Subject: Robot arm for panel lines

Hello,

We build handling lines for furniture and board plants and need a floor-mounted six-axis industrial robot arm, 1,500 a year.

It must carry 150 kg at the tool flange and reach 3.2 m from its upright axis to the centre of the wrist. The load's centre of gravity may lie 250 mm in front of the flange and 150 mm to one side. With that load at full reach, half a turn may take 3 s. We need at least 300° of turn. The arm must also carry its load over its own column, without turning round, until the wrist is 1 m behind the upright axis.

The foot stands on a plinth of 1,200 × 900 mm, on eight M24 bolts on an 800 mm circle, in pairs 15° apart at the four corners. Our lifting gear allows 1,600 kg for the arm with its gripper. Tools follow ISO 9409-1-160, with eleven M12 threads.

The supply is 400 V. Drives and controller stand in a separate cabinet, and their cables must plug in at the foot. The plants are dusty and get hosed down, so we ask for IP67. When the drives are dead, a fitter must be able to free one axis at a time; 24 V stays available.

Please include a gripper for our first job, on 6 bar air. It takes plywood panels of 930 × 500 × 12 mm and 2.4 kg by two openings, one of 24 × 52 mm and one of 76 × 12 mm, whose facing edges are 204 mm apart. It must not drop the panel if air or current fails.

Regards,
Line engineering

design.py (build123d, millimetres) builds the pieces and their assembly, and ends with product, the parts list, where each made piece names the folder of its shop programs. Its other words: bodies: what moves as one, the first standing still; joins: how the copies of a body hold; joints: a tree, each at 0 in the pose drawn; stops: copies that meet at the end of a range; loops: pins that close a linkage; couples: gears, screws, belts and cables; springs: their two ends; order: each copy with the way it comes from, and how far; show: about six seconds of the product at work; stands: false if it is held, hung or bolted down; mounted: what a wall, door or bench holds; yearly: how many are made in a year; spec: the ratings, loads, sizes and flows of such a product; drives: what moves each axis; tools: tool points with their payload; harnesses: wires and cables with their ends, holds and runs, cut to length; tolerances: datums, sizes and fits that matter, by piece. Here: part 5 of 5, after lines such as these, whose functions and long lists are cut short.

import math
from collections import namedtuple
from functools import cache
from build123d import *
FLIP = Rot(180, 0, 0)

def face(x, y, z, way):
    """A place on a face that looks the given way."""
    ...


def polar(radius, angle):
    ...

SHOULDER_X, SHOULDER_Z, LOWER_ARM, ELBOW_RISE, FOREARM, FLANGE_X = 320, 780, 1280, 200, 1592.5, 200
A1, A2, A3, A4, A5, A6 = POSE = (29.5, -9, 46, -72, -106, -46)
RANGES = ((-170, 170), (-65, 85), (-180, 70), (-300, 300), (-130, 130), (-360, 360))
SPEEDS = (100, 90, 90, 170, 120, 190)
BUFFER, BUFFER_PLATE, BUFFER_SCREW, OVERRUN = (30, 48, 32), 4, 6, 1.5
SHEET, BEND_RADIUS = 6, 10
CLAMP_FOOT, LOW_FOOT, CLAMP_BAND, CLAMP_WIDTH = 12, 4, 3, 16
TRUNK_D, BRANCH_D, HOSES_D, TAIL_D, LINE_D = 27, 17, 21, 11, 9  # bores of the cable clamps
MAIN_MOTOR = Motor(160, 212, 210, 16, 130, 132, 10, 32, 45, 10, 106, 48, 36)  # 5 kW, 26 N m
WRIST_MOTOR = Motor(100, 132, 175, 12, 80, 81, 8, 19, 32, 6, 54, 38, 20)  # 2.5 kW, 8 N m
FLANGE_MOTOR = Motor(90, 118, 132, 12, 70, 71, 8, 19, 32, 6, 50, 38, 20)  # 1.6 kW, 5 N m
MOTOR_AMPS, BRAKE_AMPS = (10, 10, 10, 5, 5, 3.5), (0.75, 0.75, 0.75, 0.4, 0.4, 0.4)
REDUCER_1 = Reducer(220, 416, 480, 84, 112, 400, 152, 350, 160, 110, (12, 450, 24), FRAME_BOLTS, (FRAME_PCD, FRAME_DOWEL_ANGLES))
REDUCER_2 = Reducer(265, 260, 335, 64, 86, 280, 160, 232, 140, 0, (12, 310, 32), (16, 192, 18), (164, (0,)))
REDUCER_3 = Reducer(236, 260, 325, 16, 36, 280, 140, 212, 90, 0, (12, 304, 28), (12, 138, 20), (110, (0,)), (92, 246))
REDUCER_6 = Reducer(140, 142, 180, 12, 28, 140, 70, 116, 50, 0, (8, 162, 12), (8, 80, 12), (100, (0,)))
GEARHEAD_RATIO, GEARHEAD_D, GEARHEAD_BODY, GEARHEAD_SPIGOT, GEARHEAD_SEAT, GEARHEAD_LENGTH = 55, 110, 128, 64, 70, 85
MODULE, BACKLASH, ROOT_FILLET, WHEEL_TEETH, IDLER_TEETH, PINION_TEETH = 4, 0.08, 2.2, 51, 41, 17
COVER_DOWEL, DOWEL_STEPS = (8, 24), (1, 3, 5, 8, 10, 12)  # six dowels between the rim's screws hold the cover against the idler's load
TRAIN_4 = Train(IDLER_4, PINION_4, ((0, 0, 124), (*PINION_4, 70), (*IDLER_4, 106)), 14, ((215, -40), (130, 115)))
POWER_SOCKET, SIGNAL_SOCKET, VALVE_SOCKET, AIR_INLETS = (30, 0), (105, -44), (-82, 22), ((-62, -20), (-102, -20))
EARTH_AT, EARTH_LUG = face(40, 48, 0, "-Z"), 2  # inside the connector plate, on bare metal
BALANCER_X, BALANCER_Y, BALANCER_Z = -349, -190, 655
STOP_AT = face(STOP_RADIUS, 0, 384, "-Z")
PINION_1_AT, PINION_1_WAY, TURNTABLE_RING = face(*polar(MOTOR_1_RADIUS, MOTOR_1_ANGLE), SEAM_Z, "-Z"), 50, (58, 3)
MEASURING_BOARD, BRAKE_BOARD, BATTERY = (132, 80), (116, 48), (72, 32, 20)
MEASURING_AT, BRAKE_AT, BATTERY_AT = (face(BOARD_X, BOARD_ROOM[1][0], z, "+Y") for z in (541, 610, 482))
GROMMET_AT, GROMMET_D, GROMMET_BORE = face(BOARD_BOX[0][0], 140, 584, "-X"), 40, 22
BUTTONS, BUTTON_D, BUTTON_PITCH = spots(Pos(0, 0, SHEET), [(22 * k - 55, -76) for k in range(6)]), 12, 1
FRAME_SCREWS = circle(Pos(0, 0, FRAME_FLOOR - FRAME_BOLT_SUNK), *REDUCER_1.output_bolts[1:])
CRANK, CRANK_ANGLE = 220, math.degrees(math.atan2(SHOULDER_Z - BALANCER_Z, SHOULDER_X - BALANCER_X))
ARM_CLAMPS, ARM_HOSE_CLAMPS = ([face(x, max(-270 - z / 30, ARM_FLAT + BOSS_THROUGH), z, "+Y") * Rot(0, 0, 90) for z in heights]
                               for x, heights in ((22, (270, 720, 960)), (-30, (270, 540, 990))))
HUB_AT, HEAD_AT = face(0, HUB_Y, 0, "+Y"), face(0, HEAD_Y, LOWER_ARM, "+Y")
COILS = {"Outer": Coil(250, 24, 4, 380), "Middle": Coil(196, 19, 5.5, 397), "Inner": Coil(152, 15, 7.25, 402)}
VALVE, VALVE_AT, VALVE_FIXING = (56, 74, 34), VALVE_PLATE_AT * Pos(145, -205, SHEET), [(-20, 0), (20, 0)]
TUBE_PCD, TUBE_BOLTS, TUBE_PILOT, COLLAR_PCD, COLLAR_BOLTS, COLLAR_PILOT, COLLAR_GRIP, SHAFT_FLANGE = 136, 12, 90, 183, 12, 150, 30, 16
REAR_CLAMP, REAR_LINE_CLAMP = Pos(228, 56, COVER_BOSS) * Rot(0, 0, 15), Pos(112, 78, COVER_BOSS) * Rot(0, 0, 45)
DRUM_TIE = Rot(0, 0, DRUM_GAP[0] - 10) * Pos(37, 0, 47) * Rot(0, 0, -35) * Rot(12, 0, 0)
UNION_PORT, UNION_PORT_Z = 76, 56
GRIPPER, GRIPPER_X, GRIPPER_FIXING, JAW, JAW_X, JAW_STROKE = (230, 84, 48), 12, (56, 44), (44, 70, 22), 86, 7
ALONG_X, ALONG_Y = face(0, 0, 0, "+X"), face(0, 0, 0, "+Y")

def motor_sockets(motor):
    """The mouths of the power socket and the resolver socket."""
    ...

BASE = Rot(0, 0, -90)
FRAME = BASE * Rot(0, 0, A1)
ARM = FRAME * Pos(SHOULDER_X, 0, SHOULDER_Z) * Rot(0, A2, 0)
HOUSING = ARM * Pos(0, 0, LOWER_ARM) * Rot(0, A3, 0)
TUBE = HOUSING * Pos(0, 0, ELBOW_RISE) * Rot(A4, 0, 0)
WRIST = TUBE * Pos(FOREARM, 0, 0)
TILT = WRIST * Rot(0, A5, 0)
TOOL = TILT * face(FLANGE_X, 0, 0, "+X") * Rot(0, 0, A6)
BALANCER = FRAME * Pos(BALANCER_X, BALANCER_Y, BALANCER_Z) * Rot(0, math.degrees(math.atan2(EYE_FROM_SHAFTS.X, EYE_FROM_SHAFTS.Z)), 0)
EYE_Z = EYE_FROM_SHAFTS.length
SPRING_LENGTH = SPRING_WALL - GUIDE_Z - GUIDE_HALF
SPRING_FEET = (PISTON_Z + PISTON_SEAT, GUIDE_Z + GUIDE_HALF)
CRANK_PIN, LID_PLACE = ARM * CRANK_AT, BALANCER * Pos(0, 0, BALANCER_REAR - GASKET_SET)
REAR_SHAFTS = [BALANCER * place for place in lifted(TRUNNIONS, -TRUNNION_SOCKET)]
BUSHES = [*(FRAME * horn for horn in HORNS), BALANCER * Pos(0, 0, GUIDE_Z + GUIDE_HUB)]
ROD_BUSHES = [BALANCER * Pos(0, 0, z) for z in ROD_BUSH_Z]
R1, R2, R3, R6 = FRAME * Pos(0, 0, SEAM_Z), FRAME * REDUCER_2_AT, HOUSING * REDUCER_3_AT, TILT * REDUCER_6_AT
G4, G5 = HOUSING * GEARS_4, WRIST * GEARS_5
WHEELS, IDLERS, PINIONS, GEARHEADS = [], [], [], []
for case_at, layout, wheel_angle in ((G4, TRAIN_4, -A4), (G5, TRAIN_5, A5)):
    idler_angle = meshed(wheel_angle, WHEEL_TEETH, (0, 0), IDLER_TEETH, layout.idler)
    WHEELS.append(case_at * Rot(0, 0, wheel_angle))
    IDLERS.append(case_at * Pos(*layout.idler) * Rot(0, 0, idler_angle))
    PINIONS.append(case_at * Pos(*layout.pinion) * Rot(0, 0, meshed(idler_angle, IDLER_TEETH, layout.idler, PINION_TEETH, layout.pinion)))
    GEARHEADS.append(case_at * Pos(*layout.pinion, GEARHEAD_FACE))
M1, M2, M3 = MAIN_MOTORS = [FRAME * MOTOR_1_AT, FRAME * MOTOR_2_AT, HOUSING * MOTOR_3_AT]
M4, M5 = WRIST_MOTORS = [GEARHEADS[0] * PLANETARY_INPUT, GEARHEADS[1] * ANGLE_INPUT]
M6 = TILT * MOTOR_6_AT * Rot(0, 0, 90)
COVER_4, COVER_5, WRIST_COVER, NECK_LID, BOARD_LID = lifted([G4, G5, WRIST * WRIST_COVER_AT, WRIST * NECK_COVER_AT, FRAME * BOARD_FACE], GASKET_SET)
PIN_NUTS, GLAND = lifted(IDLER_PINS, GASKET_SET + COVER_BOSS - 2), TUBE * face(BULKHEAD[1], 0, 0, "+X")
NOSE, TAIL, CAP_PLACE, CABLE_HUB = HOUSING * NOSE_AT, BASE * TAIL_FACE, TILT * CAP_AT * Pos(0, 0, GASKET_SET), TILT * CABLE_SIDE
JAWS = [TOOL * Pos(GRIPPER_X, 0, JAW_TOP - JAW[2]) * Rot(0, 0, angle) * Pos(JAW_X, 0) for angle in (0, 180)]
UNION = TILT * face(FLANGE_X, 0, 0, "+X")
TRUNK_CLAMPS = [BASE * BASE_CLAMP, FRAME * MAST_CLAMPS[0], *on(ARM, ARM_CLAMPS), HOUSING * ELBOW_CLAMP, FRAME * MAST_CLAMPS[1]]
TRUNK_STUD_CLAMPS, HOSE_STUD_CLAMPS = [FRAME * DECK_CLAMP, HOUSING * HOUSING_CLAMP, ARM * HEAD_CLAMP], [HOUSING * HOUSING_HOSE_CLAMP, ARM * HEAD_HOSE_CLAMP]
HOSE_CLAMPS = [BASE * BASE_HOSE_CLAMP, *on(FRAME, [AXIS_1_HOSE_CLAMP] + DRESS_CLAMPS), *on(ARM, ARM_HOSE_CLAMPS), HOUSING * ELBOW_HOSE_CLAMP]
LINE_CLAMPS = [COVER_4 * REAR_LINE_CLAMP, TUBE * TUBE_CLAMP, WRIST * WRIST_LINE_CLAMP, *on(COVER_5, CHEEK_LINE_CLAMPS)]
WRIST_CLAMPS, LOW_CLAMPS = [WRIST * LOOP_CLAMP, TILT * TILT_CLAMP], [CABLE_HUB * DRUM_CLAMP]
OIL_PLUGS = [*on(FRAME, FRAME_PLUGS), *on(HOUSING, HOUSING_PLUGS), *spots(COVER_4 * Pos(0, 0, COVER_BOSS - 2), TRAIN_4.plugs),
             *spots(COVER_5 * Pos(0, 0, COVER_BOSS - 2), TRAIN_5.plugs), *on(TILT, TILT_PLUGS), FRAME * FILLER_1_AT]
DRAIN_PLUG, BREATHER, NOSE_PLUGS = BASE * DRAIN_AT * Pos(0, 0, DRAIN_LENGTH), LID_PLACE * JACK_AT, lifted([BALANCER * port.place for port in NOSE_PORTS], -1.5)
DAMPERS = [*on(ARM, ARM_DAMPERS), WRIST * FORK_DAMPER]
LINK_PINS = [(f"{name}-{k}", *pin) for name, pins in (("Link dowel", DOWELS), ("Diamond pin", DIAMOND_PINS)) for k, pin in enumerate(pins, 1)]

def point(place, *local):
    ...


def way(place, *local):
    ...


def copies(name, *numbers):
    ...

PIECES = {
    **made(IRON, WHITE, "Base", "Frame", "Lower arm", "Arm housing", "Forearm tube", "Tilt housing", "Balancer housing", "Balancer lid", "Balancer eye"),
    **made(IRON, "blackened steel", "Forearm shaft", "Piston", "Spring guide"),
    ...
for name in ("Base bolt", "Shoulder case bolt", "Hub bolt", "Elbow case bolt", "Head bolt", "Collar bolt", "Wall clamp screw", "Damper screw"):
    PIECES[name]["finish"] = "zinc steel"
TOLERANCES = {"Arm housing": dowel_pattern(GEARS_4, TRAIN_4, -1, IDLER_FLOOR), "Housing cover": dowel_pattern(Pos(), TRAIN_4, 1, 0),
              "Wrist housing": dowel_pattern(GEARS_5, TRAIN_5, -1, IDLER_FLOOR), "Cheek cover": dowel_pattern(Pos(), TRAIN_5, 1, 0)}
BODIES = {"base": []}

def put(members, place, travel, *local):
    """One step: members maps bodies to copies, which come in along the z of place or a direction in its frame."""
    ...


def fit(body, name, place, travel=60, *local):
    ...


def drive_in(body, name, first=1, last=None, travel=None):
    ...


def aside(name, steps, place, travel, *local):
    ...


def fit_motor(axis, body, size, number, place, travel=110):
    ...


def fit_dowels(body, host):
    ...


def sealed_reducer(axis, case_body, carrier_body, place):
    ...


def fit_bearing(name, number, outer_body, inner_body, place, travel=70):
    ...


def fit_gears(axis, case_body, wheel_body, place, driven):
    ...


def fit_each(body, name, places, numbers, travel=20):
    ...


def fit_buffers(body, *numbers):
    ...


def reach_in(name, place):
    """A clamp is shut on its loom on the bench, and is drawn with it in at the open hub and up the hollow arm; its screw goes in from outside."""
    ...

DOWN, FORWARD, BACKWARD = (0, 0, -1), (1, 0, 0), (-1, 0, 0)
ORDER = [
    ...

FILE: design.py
    fit("base", "Drain pipe-1", DRAIN_PLUG, 90), fit("base", "Access plug-1", DRAIN_PLUG, 45),
    fit("base", "Harness clamp-1", TAIL, 170), fit("base", "Hose clamp-1", TAIL, 170), drive_in("base", "Base clamp screw"),
    *aside("turntable", [fit("frame", "Frame-1", FRAME), fit("frame", "Stop pin-1", FRAME * STOP_AT, 80), drive_in("frame", "Stop pin screw"),
                         fit("frame", "Turntable O-ring-1", FRAME * PINION_1_AT)], FRAME, 120),
    *[drive_in("frame", "Frame bolt", k + 1, k + 1, 170) for k in range(len(FRAME_SCREWS))], fit("frame", "Guard tube-1", FRAME, 280),
    *sealed_reducer(2, "frame", "lower arm", R2), drive_in("frame", "Shoulder case bolt"),
    fit("frame", "Harness bracket-1", FRAME), drive_in("frame", "Frame bracket screw", 1, 4),
    fit("frame", "Hose clamp-2", FRAME), drive_in("frame", "Bracket clamp screw", 2, 2),
    fit("frame", "Axis bracket-1", FRAME, 40, *BACKWARD), drive_in("frame", "Frame bracket screw", 7, 8), *fit_each("frame", "Harness clamp", TRUNK_CLAMPS, [2, 7]),
    drive_in("frame", "Bracket clamp screw", 1, 1), drive_in("frame", "Bracket clamp screw", 6, 6),
    *fit_each("frame", "Harness stud clamp", TRUNK_STUD_CLAMPS, [1]),
    *fit_motor(1, "frame", "Main", 1, M1, 170), drive_in("frame", "Frame motor screw", 1, 4),
    *fit_motor(2, "frame", "Main", 2, M2), drive_in("frame", "Frame motor screw", 5, 8), *fit_each("frame", "Oil plug", OIL_PLUGS, [1, 2, 9]),
    fit("lower arm", "Lower arm-1", R2, 160), drive_in("lower arm", "Hub bolt"),
    *fit_each("lower arm", "Damper", DAMPERS, [1]), drive_in("lower arm", "Damper screw", 1, 1),
    *fit_buffers("lower arm", 1, 2),
    *aside("upper arm", [
        fit("arm housing", "Arm housing-1", HOUSING), fit_bearing("Nose", 1, "arm housing", "forearm", NOSE), fit("arm housing", "Nose seal-1", NOSE),
        *aside("tube", [fit("forearm", "Forearm tube-1", NOSE), *fit_dowels("forearm", "Forearm tube-1"), fit("forearm", "Forearm shaft-1", G4),
                        drive_in("forearm", "Forearm screw")], NOSE, 600),
        fit_bearing("Hub", 1, "arm housing", "forearm", G4),
        *fit_gears(4, "arm housing", "forearm", G4, "Forearm shaft-1"), fit("forearm", "Cable sleeve-1", G4), fit("arm housing", "Housing gasket-1", G4),
        *aside("rear cover", [fit("arm housing", "Housing cover-1", G4), fit("arm housing", "Sleeve seal-1", G4, 40, *DOWN)], G4, 60),
        drive_in("arm housing", "Gear cover screw", 1, TRAIN_4.screws), fit("arm housing", "Lock nut-1", G4, 25),
        *fit_motor(4, "arm housing", "Wrist", 1, M4), drive_in("arm housing", "Wrist motor screw", 1, 4),
        *sealed_reducer(3, "arm housing", "lower arm", R3), drive_in("arm housing", "Elbow case bolt"), *fit_buffers("arm housing", 3, 4),
        *fit_motor(3, "arm housing", "Main", 3, M3), drive_in("arm housing", "Elbow motor screw"), *fit_each("arm housing", "Oil plug", OIL_PLUGS, [3, 4, 5], 35),
    ], R3, 60, *DOWN),
    drive_in("lower arm", "Head bolt"), fit("lower arm", "Harness stud clamp-3", R3, 20), fit("lower arm", "Hose stud clamp-2", R3, 20),
    *fit_each("frame", "Bush", BUSHES, [1, 2], 40),
    *aside("balancer", [
        fit("balancer", "Balancer housing-1", BALANCER),
        *aside("rod guide", [fit("balancer", "Rod guide-1", BALANCER), fit("balancer", "Rod bush-1", BALANCER, 60, *DOWN), fit("balancer", "Rod bush-2", BALANCER),
                             fit("balancer", "Rod wiper-1", BALANCER)], BALANCER, 180),
        drive_in("balancer", "Rod guide screw"), put({"balancer": copies("Nose plug", *range(1, len(NOSE_PLUGS) + 1))}, BALANCER, 20),
        # a press drives the pack home; the eye is tightened against a key in the piston's screw, and then rests on the guide's head
        *aside("spring pack", [
            fit("rod", "Balancer rod-1", BALANCER), fit("rod", "Piston-1", BALANCER, 40, *DOWN), drive_in("rod", "Piston screw"),
            put({"rod": [f"{name} spring-1" for name in COILS]}, BALANCER, 680),
            *aside("guide", [fit("spring guide", "Spring guide-1", BALANCER), fit("spring guide", "Bush-3", BALANCER)], BALANCER, 430),
            put({"rod": [f"{name} spring-2" for name in COILS]}, BALANCER, 390),
        ], BALANCER, 740, *DOWN),
        fit("rod", "Rod stud-1", BALANCER),
        *aside("eye", [fit("rod", "Balancer eye-1", BALANCER), fit_bearing("Eye", 1, "rod", "lower arm", CRANK_PIN),
                       fit("lower arm", "Eye spacer-1", CRANK_PIN), fit("lower arm", "Eye spacer-2", CRANK_PIN, 40, *DOWN)], BALANCER, 60),
        fit("balancer", "Lid gasket-1", BALANCER, 60, *DOWN), fit("balancer", "Balancer lid-1", BALANCER, 60, *DOWN), drive_in("balancer", "Lid screw"),
    ], BALANCER, 650, *DOWN),
    *fit_each("balancer", "Rear shaft", REAR_SHAFTS, [1, 2], 70), drive_in("balancer", "Balancer shaft screw", 1, 1), drive_in("balancer", "Balancer shaft screw", 2, 2),
    fit("lower arm", "Front shaft-1", CRANK_PIN, 110), drive_in("lower arm", "Balancer shaft screw", 3, 3), fit("balancer", "Breather-1", BREATHER, 20),
    fit("frame", "Hose bracket-1", R2), drive_in("frame", "Frame bracket screw", 5, 6), fit("frame", "Hose arch-1", FRAME, 40, *BACKWARD), drive_in("frame", "Arch screw"),
    *fit_each("frame", "Hose clamp", HOSE_CLAMPS, [3, 4, 5]), drive_in("frame", "Arch clamp screw"), drive_in("frame", "Bracket clamp screw", 3, 3),
    fit("arm housing", "Elbow bracket-1", HOUSING), drive_in("arm housing", "Housing bracket screw", 1, 2),
    fit("arm housing", "Harness clamp-6", HOUSING), drive_in("arm housing", "Bracket clamp screw", 4, 4),
    fit("arm housing", "Hose clamp-9", HOUSING), drive_in("arm housing", "Bracket clamp screw", 5, 5),
    *fit_each("arm housing", "Harness stud clamp", TRUNK_STUD_CLAMPS, [2]), fit("arm housing", "Hose stud clamp-1", M3, 20), fit("arm housing", "Rear clamp-1", G4, 20),
    *fit_each("arm housing", "Line clamp", LINE_CLAMPS, [1]),
    fit("arm housing", "Valve plate-1", NOSE, 20), drive_in("arm housing", "Housing bracket screw", 3, 4), fit("arm housing", "Valve-1", NOSE), drive_in("arm housing", "Valve screw"),
    put({"frame": copies("Standoff", *range(1, 9))}, BOARD_LID, 100), put({"frame": ["Measuring board-1", "Brake board-1", "Battery-1"]}, BOARD_LID, 100),
    drive_in("frame", "Board screw"), drive_in("frame", "Battery screw"), fit("frame", "Grommet-1", FRAME * GROMMET_AT, 30),
    *[reach_in(f"{name} clamp-{first + k}", places[k]) for k in (2, 1, 0) for name, first, places in (("Harness", 3, ARM_CLAMPS), ("Hose", 6, ARM_HOSE_CLAMPS))],
    # the gland is shut on the harness at the tube's open end; the harness's tail is fed into the neck as the wrist comes on, and plugged under the covers
    fit("forearm", "Wrist gland-1", GLAND, 30), drive_in("lower arm", "Wall clamp screw"),
    *aside("wrist", [
        fit("forearm", "Wrist housing-1", WRIST), fit("forearm", "Fork damper-1", DAMPERS[1], 20), drive_in("forearm", "Damper screw", 2, 2),
        fit("forearm", "Hub seal-1", G5, 80), fit("forearm", "Trunnion seal-1", CABLE_HUB),
        *aside("tilt unit", [
            fit("tilt housing", "Tilt housing-1", TILT), *sealed_reducer(6, "tilt housing", "flange", R6), drive_in("tilt housing", "Flange case bolt"),
            fit("flange", "Turning disc-1", TOOL), drive_in("flange", "Disc screw"), *fit_each("tilt housing", "Wrist clamp", WRIST_CLAMPS, [2]),
            *fit_motor(6, "tilt housing", "Flange", 1, M6, 200), drive_in("tilt housing", "Flange motor screw"),
        ], TILT, 320, *FORWARD),
        # the roller bearing comes apart: its inner ring is pressed onto the trunnion on the bench, and slides into the rollers with it
        fit("forearm", "Cable side bearing outer ring-1", CABLE_HUB, 70),
        *aside("trunnion", [fit("tilt housing", "Cable trunnion-1", CABLE_HUB), fit("tilt housing", "Cable side bearing inner ring-1", CABLE_HUB, 40, *DOWN)], CABLE_HUB, 60),
        drive_in("tilt housing", "Trunnion screw"),
        fit("tilt housing", "Seal sleeve-1", G5, 80), fit_bearing("Tilt", 1, "forearm", "tilt housing", G5),
        fit("forearm", "Clamp ring-1", G5), drive_in("forearm", "Clamp ring screw"),
        *fit_gears(5, "forearm", "tilt housing", G5, "Tilt housing-1"), fit("forearm", "Cheek gasket-1", G5), fit("forearm", "Cheek cover-1", G5),
        drive_in("forearm", "Gear cover screw", TRAIN_4.screws + 1), fit("forearm", "Lock nut-2", G5, 25),
        *fit_each("forearm", "Oil plug", OIL_PLUGS, [6, 7]), *fit_each("tilt housing", "Oil plug", OIL_PLUGS, [8]),
        *fit_motor(5, "forearm", "Wrist", 2, M5, 460), drive_in("forearm", "Wrist motor screw", 5, 8),
        *fit_each("forearm", "Line clamp", LINE_CLAMPS, [3, 4, 5]), *fit_each("forearm", "Wrist clamp", WRIST_CLAMPS, [1]),
        *fit_each("tilt housing", "Low clamp", LOW_CLAMPS, [1]),
    ], NOSE, 60),
    *[drive_in("forearm", "Collar bolt", k + 1, k + 1) for k in range(COLLAR_BOLTS)], *fit_each("forearm", "Line clamp", LINE_CLAMPS, [2]),
    *aside("connectors", [
        fit("base", "Connector plate-1", TAIL), put({"base": ["Power socket-1", *copies("Signal socket", 1, 2), *copies("Air coupling", 1, 2)]}, TAIL, 30),
        drive_in("base", "Socket screw"), drive_in("base", "Earth screw"),
    ], TAIL, 60),
    drive_in("base", "Plate screw", 1, 6),
    fit("frame", "Board gasket-1", BOARD_LID),
    *aside("board lid", [fit("frame", "Board cover-1", BOARD_LID), put({"frame": copies("Brake button", *range(1, 7))}, BOARD_LID, 30)], BOARD_LID, 60),
    drive_in("frame", "Plate screw", 7, 12),
    fit("tilt housing", "Cap gasket-1", CAP_PLACE, 100), fit("tilt housing", "Motor cap-1", CAP_PLACE, 100), drive_in("tilt housing", "Motor cap screw"),
    fit("forearm", "Wrist gasket-1", WRIST_COVER), fit("forearm", "Wrist cover-1", WRIST_COVER), drive_in("forearm", "Wrist cover screw"),
    fit("forearm", "Neck gasket-1", NECK_LID), fit("forearm", "Neck cover-1", NECK_LID), drive_in("forearm", "Neck cover screw"),
    fit("tilt housing", "Torque stay-1", TILT, 20), drive_in("tilt housing", "Stay screw"), fit("flange", "Tool dowel-1", TOOL),
    put({"flange": ["Rotary union shaft-1"], "tilt housing": ["Rotary union ring-1"]}, TOOL, 80), drive_in("flange", "Tool bolt"),
    put({"flange": copies("Port O-ring", 1, 2)}, TOOL, 20),
    put({"flange": ["Gripper body-1"], "jaw 1": ["Gripper jaw-1"], "jaw 2": ["Gripper jaw-2"]}, TOOL, 60), drive_in("flange", "Gripper screw"),
    put({"jaw 1": ["Finger-1"], "jaw 2": ["Finger-2"]}, TOOL, 60), drive_in("jaw 1", "Finger screw", 1, 2), drive_in("jaw 2", "Finger screw", 3, 4),
    {**fit("flange", "Panel-1", TOOL), "aside": {name: way(jaw, JAW_STROKE, 0, 0) for k, jaw in enumerate(JAWS, 1) for name in BODIES[f"jaw {k}"]}},
]

MOTORS = (("Main", 1, "frame", M1), ("Main", 2, "frame", M2), ("Main", 3, "arm housing", M3), ("Wrist", 1, "arm housing", M4), ("Wrist", 2, "forearm", M5),
          ("Flange", 1, "tilt housing", M6))
PRESS_FITS = [("Grommet-1", "Frame-1"), ("Wrist gland-1", "Forearm tube-1"), ("Cable sleeve-1", "Gear wheel-1"), ("Tool dowel-1", "Turning disc-1"),
              ("Nose seal-1", "Arm housing-1"), ("Sleeve seal-1", "Housing cover-1"), ("Hub seal-1", "Wrist housing-1"), ("Trunnion seal-1", "Wrist housing-1"),
              ("Hub bearing outer ring-1", "Arm housing-1"), ("Hub bearing inner ring-1", "Gear wheel-1"),
              ("Tilt bearing outer ring-1", "Wrist housing-1"), ("Tilt bearing inner ring-1", "Gear wheel-2"), ("Seal sleeve-1", "Gear wheel-2"),
              ("Nose bearing outer ring-1", "Arm housing-1"), ("Nose bearing inner ring-1", "Forearm tube-1"),
              ("Cable side bearing outer ring-1", "Wrist housing-1"), ("Cable side bearing inner ring-1", "Cable trunnion-1"),
              ("Eye bearing outer ring-1", "Balancer eye-1"),
              # an input gear is keyed, and drawn onto its motor's shaft by the reducer's own central screw
              *[(f"Reducer {axis} input gear-1", f"{size} motor rotor-{number}") for axis, (size, number, _, _) in enumerate(MOTORS, 1)],
              *zip(copies("Bush", 1, 2, 3), ("Frame-1", "Frame-1", "Spring guide-1")),
              *[(part, "Rod guide-1") for part in ("Rod bush-1", "Rod bush-2", "Rod wiper-1")],
              *[(pin, host) for pin, host, _ in LINK_PINS],
              *[pair for k, case in ((1, "Arm housing-1"), (2, "Wrist housing-1")) for pair in (
                  (f"Needle bearing-{k}", f"Idler gear-{k}"), (f"Pinion-{k}", f"Reducer {k + 3} carrier-1"),
                  *[(dowel, case) for dowel in copies("Cover dowel", *range((k - 1) * len(DOWEL_STEPS) + 1, k * len(DOWEL_STEPS) + 1))])]]

# ---------------------------------------------------------------- joints and drives
LINKS = ("base", "frame", "lower arm", "arm housing", "forearm", "tilt housing", "flange")
AXES = (R1, ARM * HUB_AT, ARM * HEAD_AT, NOSE, WRIST * ALONG_Y, R6)
# Rated: motor x ratio x 0.8 to 0.9. With 150 kg of tool and work centred 300 beyond the flange, at full reach, axis 3 holds 4.7 kN m;
# axis 2 holds 5.7 kN m at most beside the balancer, which gives up to 6.8. The top speeds are for light loads: the controller slows a heavy lift.
TORQUES = ((4900, 12000), (6000, 15000), (4900, 12000), (1150, 2800), (1150, 2800), (600, 1500))
SHORTEST = math.hypot(SHOULDER_X - BALANCER_X, SHOULDER_Z - BALANCER_Z) - CRANK
ROD_RANGE = [round(SHORTEST - EYE_Z - 1), round(SHORTEST - EYE_Z + 239)]


def joint(name, parent, child, place, limits=None, kind="hinge", axis=(0, 0, 1)):
    return {"name": name, "type": kind, "on": parent, "moves": child, "at": point(place), "axis": way(place, *axis), **({"range": limits} if limits else {})}

JOINTS = [*[joint(f"axis {k + 1}", LINKS[k], LINKS[k + 1], AXES[k], [end - POSE[k] for end in RANGES[k]]) for k in range(6)],
          *[joint(f"rotor {k + 1}", body, f"rotor {k + 1}", place) for k, (_, _, body, place) in enumerate(MOTORS)],
          *[joint(f"{name} {k + 4}", LINKS[k + 3], f"{name} {k + 4}", places[k]) for name, places in (("idler", IDLERS), ("pinion", GEARHEADS)) for k in (0, 1)],
          joint("balancer swing", "frame", "balancer", BALANCER, [-24, 17], axis=(0, 1, 0)),
          joint("balancer stroke", "balancer", "rod", ROD_BUSHES[1], ROD_RANGE, "slide"),
          joint("guide stroke", "rod", "spring guide", BUSHES[2], [-end / 2 for end in ROD_RANGE[::-1]], "slide"),
          *[joint(f"jaw {k + 1}", "flange", f"jaw {k + 1}", jaw, [0, JAW_STROKE], "slide", FORWARD) for k, jaw in enumerate(JAWS)]]
STOPS = [{"joint": f"axis {k + 1}", "at": end + math.copysign(OVERRUN, end) - POSE[k], "between": [f"Stop buffer-{2 * k - 1 + side}", pad]}
         for k, pad in ((1, "Frame-1"), (2, "Lower arm-1")) for side, end in enumerate(RANGES[k])]
COUPLES = [*[couple for k in (1, 2) for couple in (
               {"follows": f"idler {k + 3}", "drive": f"axis {k + 3}", "ratio": (3 - 2 * k) * WHEEL_TEETH / IDLER_TEETH, "between": [f"Idler gear-{k}", f"Gear wheel-{k}"]},
               {"follows": f"pinion {k + 3}", "drive": f"idler {k + 3}", "ratio": -IDLER_TEETH / PINION_TEETH, "between": [f"Pinion-{k}", f"Idler gear-{k}"]})],
           *[{"follows": f"rotor {axis}", "drive": f"{output} {axis}", "ratio": -ratio, "between": [f"Reducer {axis} input gear-1", f"Reducer {axis} carrier-1"], "unit": True}
             for axis, output, ratio in ((1, "axis", REDUCER_1.ratio), (2, "axis", REDUCER_2.ratio), (3, "axis", REDUCER_3.ratio), (4, "pinion", GEARHEAD_RATIO),
                                         (5, "pinion", GEARHEAD_RATIO), (6, "axis", REDUCER_6.ratio))],
           # nothing gears the guide: it floats between two equal spring packs, and so travels half the rod's stroke
           {"follows": "guide stroke", "drive": "balancer stroke", "ratio": -0.5, "between": ["Spring guide-1", "Outer spring-1"]}]
DRIVES = [*[{"joint": f"axis {k + 1}", "by": [f"{size} motor stator-{number}", f"{size} motor rotor-{number}"], "rated": TORQUES[k][0], "peak": TORQUES[k][1],
             "speed": SPEEDS[k], "brake": True} for k, (size, number, _, _) in enumerate(MOTORS)],
          *[{"joint": f"jaw {k}", "by": ["Gripper body-1", f"Gripper jaw-{k}"], "rated": 300, "peak": 300, "speed": 60} for k in (1, 2)]]
SPRINGS = [{"copy": f"{name} spring-{k + 1}", "from": [ends[0], point(BALANCER, 0, 0, foot)], "to": [ends[1], point(BALANCER, 0, 0, foot + SPRING_LENGTH)]}
           for name in COILS for k, (foot, ends) in enumerate(zip(SPRING_FEET, (("rod", "spring guide"), ("spring guide", "balancer"))))]


def move(angles, seconds, jaws=0):
    return {"move": {**{f"axis {k + 1}": angle - POSE[k] for k, angle in enumerate(angles)}, "jaw 1": jaws, "jaw 2": jaws}, "seconds": seconds}


# ---------------------------------------------------------------- wiring
# All rails come from the controller's cabinet, which is left out; the cables end at the base's sockets.
#   Motors: one 400 V drive each, 10 A for axes 1 to 3, 5 A for 4 and 5, 3.5 A for 6; power socket pins 17 to 40, a screened cable with earth to each motor.
#   These are rated currents; speeding up draws 2.5 times as much for under a second. Pin 41 earths the base; pins 13 to 16 stay empty.
#   LIFT, 24 V 3.5 A, pin 10: lifts all brakes through the brake board. The stop buttons open it, and the motor contactors, in the cabinet.
#   RELEASE, 24 V 3.5 A, pin 11, and its 0 V, pin 12: fused on the brake board, and led to each brake by its button.
#   +24V, 0.2 A, signal socket 1: feeds the measuring board, which reads each motor's resolver and thermistor over four screened pairs, and reports on the
#   RS-485 pair; switched off, it counts turns on a 7.2 V battery.
#   VALVE, 24 V 0.1 A, signal socket 2: a controller output opens the gripper, which grips without current; its cable runs with the supply and exhaust hoses.
def led(link, *points):
    return [point(link, *local) for local in points]


def plug(copy, kind, place, **words):
    return {"on": copy, "by": kind, "at": point(place), "out": way(place), "row": way(place, *FORWARD), **words}


def held(name, places, bore, foot=CLAMP_FOOT):
    return {f"{name} {k}".lower(): {"by": f"{name} clamp-{k}", "at": point(place, 0, 0, foot + bore / 2), "along": way(place, *FORWARD)}
            for k, place in enumerate(places, 1)}


def strip(body, place):
    return {"by": "strip", "body": body, "at": point(place), "along": way(place)}


def cable(kind, start, end, nets, start_pins, end_pins, colours, amps):
    return {"kind": kind, "from": start, "to": end,
            "cores": [[net, str(a), str(b), colour, 0 if net.startswith("PE") else amps] for net, a, b, colour in zip(nets, start_pins, end_pins, colours)]}


def run(cover, *via):
    return {"via": list(via), "cover": cover}


PINS, PAIRS = range(1, 47), ("EXC", "SIN", "COS", "PTC")
PHASE_COLOURS, PAIR_COLOURS = ("black", "brown", "grey", "green-yellow"), ("red", "black")
SIGNAL_COLOURS = ("white", "brown", "green", "yellow", "grey", "pink", "blue", "red")
PLUGS, PHASE_MM2 = {"Main": ("M23 8", "M12 8"), "Wrist": ("M17 8", "M12 8"), "Flange": ("M17 8", "M12 8")}, {"Main": 2.5, "Wrist": 0.75, "Flange": 0.5}
WRIST_ON = {"after": f"Collar bolt-{COLLAR_BOLTS}"}
ENDS = {
    "power": plug("Power socket-1", "heavy-duty 46", TAIL * Pos(*POWER_SOCKET, SHEET - 14) * FLIP, amps=16, fitted_in_place=True, after="@connectors"),
    "earth": {"on": "Earth screw-1", "by": "ring M6", "at": point(TAIL * EARTH_AT), "out": way(TAIL * EARTH_AT, *FORWARD), "row": way(TAIL * EARTH_AT),
              "after": "@connectors"},
    "signal": plug("Signal socket-1", "M12 4", TAIL * Pos(*SIGNAL_SOCKET, SHEET - 12) * FLIP),
    "box": strip("frame", FRAME * GROMMET_AT * Pos(0, 0, -60) * FLIP),
    **{name: {"board": "Measuring board-1", "ref": f"J{k}", "keyed": "by label"} for k, name in enumerate(("bus", "resolvers 1", "resolvers 2", "resolvers 3", "backup"), 1)},
    **{name: {"board": "Brake board-1", "ref": f"J{k}", "keyed": "by label"} for k, name in enumerate(("brake supply", "brakes 1", "brakes 2"), 1)},
}
BATTERY_PLUG = ENDS.pop("backup")
BUS, BRAKE_SUPPLY = ("+24V", "BUS_A", "GND", "BUS_B"), ("RELEASE", "LIFT", "BRAKE_0V")
CABLES = [cable("4x0.25 screened robot cable", "signal", "box", BUS, PINS, PINS, ("brown", "white", "blue", "black"), 0.2),
          cable("3x0.75 robot cable", "power", "box", BRAKE_SUPPLY, (11, 10, 12), PINS[4:], ("red", "orange", "black"), sum(BRAKE_AMPS))]
WIRES = [[net, f"box.{pin}", f"{end}.{k}", f"{size} {colour}", amps] for line, end, size in zip(CABLES, ("bus", "brake supply"), ("0.25 mm2", "0.75 mm2"))
         for k, (net, _, pin, colour, amps) in enumerate(line["cores"], 1)]
WIRES.append(["PE", "power.41", "earth.1", "2.5 mm2 green-yellow", 0])
for axis, (size, number, _, motor_at) in enumerate(MOTORS, 1):
    first, motor_type = 11 * axis, {"Main": MAIN_MOTOR, "Wrist": WRIST_MOTOR, "Flange": FLANGE_MOTOR}[size]
    for end, kind, socket_at in zip(("motor", "resolver"), PLUGS[size], motor_sockets(motor_type)):
        ENDS[f"{end} {axis}"] = plug(f"{size} motor housing-{number}", kind, motor_at * socket_at, keyed="by length", **(WRIST_ON if axis > 4 else {}),
                                     **({"exit": way(TILT, 0, -1, 0)} if axis == 6 else {}))
    phases, coil = [f"{phase}{axis}" for phase in ("U", "V", "W", "PE")], [f"BRAKE{axis}", f"BRAKE{axis}_0V"]
    windings = [f"{pair}{axis}{side}" for pair in PAIRS for side in ("", "_LOW")]
    lines = [cable(f"4x{PHASE_MM2[size]} screened robot cable 1000 V", "power", f"motor {axis}", phases, PINS[12 + 4 * axis:], PINS, PHASE_COLOURS, MOTOR_AMPS[axis - 1]),
             cable("2x0.25 robot cable", "box", f"motor {axis}", coil, (first, first + 1), (5, 6), PAIR_COLOURS, BRAKE_AMPS[axis - 1]),
             cable("4x2x0.14 screened robot cable", "box", f"resolver {axis}", windings, range(first + 2, first + 10), PINS, SIGNAL_COLOURS, 0.03)]
    CABLES += lines
    (brakes, row), (resolvers, half) = divmod(axis - 1, 3), divmod(axis - 1, 2)
    for line, end, gauge, pins, commons in ((lines[1], f"brakes {brakes + 1}", 0.25, (1 + row, 4 + row), ("", "BRAKE_0V>")),
                                            (lines[2], f"resolvers {resolvers + 1}", 0.14, PINS[9 * half:], ("", "GND>") * len(PAIRS))):
        WIRES += [[common + net, f"{end}.{pin}", f"box.{core}", f"{gauge} mm2 {colour}", amps]
                  for (net, core, _, colour, amps), pin, common in zip(line["cores"], pins, commons)]
    WIRES.append([f"GND>SCREEN{axis}", f"resolvers {resolvers + 1}.{9 * half + 9}", f"box.{first + 10}", "0.14 mm2 black", 0])

HARNESSES = [
    {"name": "Arm", "after": "Wrist gland-1", "ends": ENDS, "cables": CABLES, "wires": WIRES,
     "holds": {**held("Harness", TRUNK_CLAMPS, TRUNK_D), **held("Harness stud", TRUNK_STUD_CLAMPS, TRUNK_D), **held("Rear", [COVER_4 * REAR_CLAMP], BRANCH_D),
               **{name: {**hold, **WRIST_ON} for name, hold in (held("Wrist", WRIST_CLAMPS, TAIL_D) | held("Low", LOW_CLAMPS, TAIL_D, LOW_FOOT)).items()},
               "drum tie": {"tie": "Cable trunnion-1", "at": point(CABLE_HUB * DRUM_TIE), "along": way(CABLE_HUB * DRUM_TIE, 0, 1, 0), **WRIST_ON},
               "fork": {"at": point(TRUNK_CLAMPS[6], 38, 0, CLAMP_FOOT + TRUNK_D / 2), "along": way(FRAME, *DOWN)},
               "gland": {"by": "Wrist gland-1", "at": point(GLAND, 0, 0, -4), "along": way(GLAND)},
               "grommet": {"by": "Grommet-1", "at": point(FRAME * GROMMET_AT, 0, 0, -4), "along": way(FRAME * GROMMET_AT)}},
     "runs": [run("sleeve", "power", 175, "harness 1"), ["signal", 240, "harness 1"], ["power", 175, *led(TAIL, (55, 25, -80), (95, 45, -40)), "earth"],
              run("sleeve", "harness 1", 1385, *led(BASE, (-230, 20, 75), (-60, 5, 65), (0, 0, 170)), *led(FRAME, (-5, -15, 410), (0, -22, 800)), "harness 2",
                  525, *led(FRAME, (60, 5, 1115), (125, 40, 1030), (100, 42, 880)), "harness 7", 38, "fork"),
              ["fork", 335, *led(FRAME, (80, 80, 630), (95, 190, 555)), "resolver 1"],
              ["fork", 385, *led(FRAME, (95, 100, 640), (115, 235, 565)), "motor 1"],
              *[["fork", length, *led(FRAME, (65, 105, 660), (70, 220, 740)), end] for end, length in (("motor 2", 395), ("resolver 2", 405))],
              run("sleeve", "fork", 275, *led(FRAME, (60, 75, 630), (85, 135, 586)), "grommet"), ["grommet", 57, "box"],
              *[["box", length, end] for end, length in (("bus", 115), ("resolvers 1", 100), ("resolvers 2", 110), ("resolvers 3", 130), ("brake supply", 50), ("brakes 1", 70),
                                                         ("brakes 2", 95))],
              run("sleeve", "fork", 425, *led(FRAME, (80, 10, 590), (68, -95, 475)), "harness stud 1"),
              run("sleeve", "harness stud 1", 775, *led(FRAME, (85, -300, 540), (160, -330, 700)), *led(ARM, (-30, -315, 60), (15, -250, 165)), "harness 3"),
              run("sleeve", "harness 3", 452, "harness 4", 242, "harness 5"),
              run("sleeve", "harness 5", 322, *led(ARM, (22, -295, 1070), (22, -335, 1170)), "harness stud 3",
                  802, *led(ARM, (50, -298, 1370), (160, -270, 1400), (330, -230, 1330)), *led(HOUSING, (430, -180, 348)), "harness 6"),
              run("sleeve", "harness 6", 490, *led(HOUSING, (445, 50, 350), (432, 150, 275), (420, 170, 195), (365, 160, 158)), "harness stud 2"),
              *[["harness stud 2", length, end] for end, length in (("motor 3", 315), ("resolver 3", 290), ("motor 4", 185), ("resolver 4", 185))],
              run("sleeve", "harness stud 2", 665, *led(HOUSING, (100, 185, 145), (-60, 280, 135), (-180, 320, 125)), "rear 1",
                  1385, *led(HOUSING, (-280, 130, 170), (-308, 55, 190), (-240, 0, 200), (0, 0, 200), (600, 0, 200)), "gland"),
              ["gland", 190, "motor 5"], ["gland", 205, "resolver 5"],
              ["gland", 1120, *led(WRIST, (-560, -57, 5), (-450, -68, 10), (-370, -90, 25), (-295, -118, 52), (-220, -121, 72), (-160, -121, 76), (-80, -121, 76),
                                   *[(x, -121, z) for x, z in (polar(76, angle) for angle in range(90, -91, -30))]), "wrist 1",
               570, *led(WRIST, (-110, -132, -70), (-180, -132, -64), (-222, -132, -46), (-240, -132, -3), (-222, -132, 40), (-180, -132, 57), (-90, -132, 58),
                         (0, -133, 58), (29, -133, 49)), "low 1",
               91, "drum tie", 146, *led(CABLE_HUB, (-12, 14, 27), (-3, 13, 5), (-9, 7, -17)), "wrist 2"],
              *[["wrist 2", 80, f"{end} 6"] for end in ("motor", "resolver")]]},
    {"name": "Battery", "after": "Grommet-1",
     "ends": {"pack": plug("Battery-1", "lead", FRAME * BATTERY_AT * Pos(-20, 0, BATTERY[2]), pitch=3), "board": BATTERY_PLUG},
     "runs": [["pack", 60, "board"]], "wires": [["VBAT", "pack.1", "board.1", "AWG24 red", 0.05], ["GND", "pack.2", "board.2", "AWG24 black", 0.05]]},
    {"name": "Brake buttons", "after": "Grommet-1",
     "ends": {"board": {"board": "Brake board-1", "ref": "J4"},
              **{f"button {k}": plug(f"Brake button-{k}", "JST XH 2", BOARD_LID * place * Pos(0, 0, -14) * FLIP, keyed="by length") for k, place in enumerate(BUTTONS, 1)}},
     "runs": [["board", 85 + 12 * k, f"button {k}"] for k in range(1, 7)],
     "wires": [wire for k, amps in enumerate(BRAKE_AMPS, 1) for wire in (["BUTTONS", f"board.{k + 6}", f"button {k}.1", "AWG24 red", amps],
                                                                         [f"BRAKE{k}", f"board.{k}", f"button {k}.2", "AWG24 white", amps])]},
    {"name": "Air supply", "after": "Wrist gland-1",
     "ends": {**{f"inlet {k}": plug(f"Air coupling-{k}", "fitting", TAIL * Pos(*inlet, SHEET - 12) * FLIP) for k, inlet in enumerate(AIR_INLETS, 1)},
              **{f"port {k}": plug("Valve-1", "fitting", HOUSING * VALVE_AT * Pos(x, -22, VALVE[2])) for k, x in ((1, -11), (2, 11))},
              "socket": plug("Signal socket-2", "M12 4", TAIL * Pos(*VALVE_SOCKET, SHEET - 12) * FLIP),
              "coil": plug("Valve-1", "M8 3", HOUSING * VALVE_AT * Pos(0, 22, VALVE[2]))},
     "holds": {**held("Hose", HOSE_CLAMPS, HOSES_D), **held("Hose stud", HOSE_STUD_CLAMPS, HOSES_D)},
     "runs": [*[[end, length, "hose 1"] for end, length in (("inlet 1", 265), ("inlet 2", 275), ("socket", 235))],
              ["hose 1", 810, *led(BASE, (-230, -55, 85), (-60, -10, 75), (0, 25, 170), (5, 28, 350)), "hose 2",
               755, *led(FRAME, (-20, 15, 620), (-240, 20, 790), (-340, -70, 870)), "hose 3", 151, "hose 4",
               502, *led(FRAME, (-350, -420, 850), (-348, -428, 770), (-291, -425, 715), (-180, -423, 695)), "hose 5",
               750, *led(FRAME, (100, -410, 690), (230, -340, 740)), *led(ARM, (-35, -262, 130)), "hose 6", 272, "hose 7", 452, "hose 8"],
              ["hose 8", 292, *led(ARM, (-28, -295, 1085), (-22, -332, 1180)), "hose stud 2",
               765, *led(ARM, (15, -300, 1370), (140, -270, 1400), (320, -205, 1335)), *led(HOUSING, (380, -145, 356)), "hose 9"],
              ["hose 9", 315, *led(HOUSING, (392, 70, 352), (378, 145, 300)), "hose stud 1"],
              *[["hose stud 1", length, *led(HOUSING, (380, y, 40), (300, y - 15, z)), end]
                for end, length, y, z in (("port 1", 660, 190, -190), ("port 2", 660, 205, -190), ("coil", 575, 180, -140))]],
     "cables": [*[{"kind": "blue PU hose", "d": 10, "from": f"inlet {k}", "to": f"port {k}"} for k in (1, 2)],
                cable("2x0.25 robot cable", "socket", "coil", ("VALVE", "VALVE_0V"), (1, 3), (1, 3), ("brown", "blue"), 0.1)]},
    {"name": "Gripper air",
     "ends": {"valve": plug("Valve-1", "fitting", HOUSING * VALVE_AT * face(VALVE[0] / 2, 0, VALVE[2] / 2, "+X"), pitch=12),
              "union": plug("Rotary union ring-1", "fitting", UNION * face(UNION_PORT, 0, UNION_PORT_Z, "+X"), pitch=10)},
     "holds": held("Line", LINE_CLAMPS, LINE_D),
     "runs": [["valve", 600, *led(HOUSING, (90, 235, -200), (-60, 215, -130), (-205, 185, 10)), "line 1",
               1175, *led(HOUSING, (-270, 70, 150), (-285, 25, 175), (-235, 0, 185), (0, 0, 185)), *led(TUBE, (420, -20, 0), (590, -90, 0)), "line 2",
               575, *led(TUBE, (800, -125, 60), (900, -115, 105), (1050, -60, 110)), "line 3", 285, *led(WRIST, (-345, 90, 125), (-300, 175, 90)), "line 4", 276, "line 5",
               470, *led(WRIST, (130, 200, 90)), *led(TILT, (235, 185, -50)), "union"]],
     "cables": [{"kind": "black PU hose", "d": 4, "from": "valve", "to": "union"} for _ in range(2)]},
]

LAY_DOWN = (-30, 35, 25, 0, 30, 60)
product = {
    "name": "Six-axis industrial robot arm, 150 kg, 3.2 m",
    "yearly": 1500,
    "pieces": PIECES,
    "bodies": BODIES,
    "joins": [["Guard tube-1", "Frame-1", "snap"], *[[*pair, "press"] for pair in PRESS_FITS]],
    "joints": JOINTS,
    "stops": STOPS,
    "loops": [{"between": ["rod", "lower arm"], "at": point(CRANK_PIN), "axis": way(CRANK_PIN)}],
    "couples": COUPLES,
    "springs": SPRINGS,
    "drives": DRIVES,
    "tools": [{"on": "Turning disc-1", "at": point(TOOL), "payload_kg": 150}],
    "harnesses": HARNESSES,
    "tolerances": TOLERANCES,
    "order": ORDER,
    "show": [move((-30, 15, 10, 0, 65, 60), 1.6), move(LAY_DOWN, 0.9), move(LAY_DOWN, 0.3, JAW_STROKE), move(LAY_DOWN, 0.3),
             move((70, -20, -15, 60, 50, -90), 1.8), move(POSE, 1.5)],
    "stands": False,
    "mounted": ["Base-1"],
    # IP67: gear cases, motors, the board box and the wrist are shut; in the open cable ways lie only jacketed cables and sealed plugs
    "spec": {"grams": 1313000, "volts": 400, "ip": 67, "mates": [["Turning disc-1", "PCD 160"], ["Base-1", "PCD 800"]]},  # 1300 kg, with 13 kg of gripper and panel
}
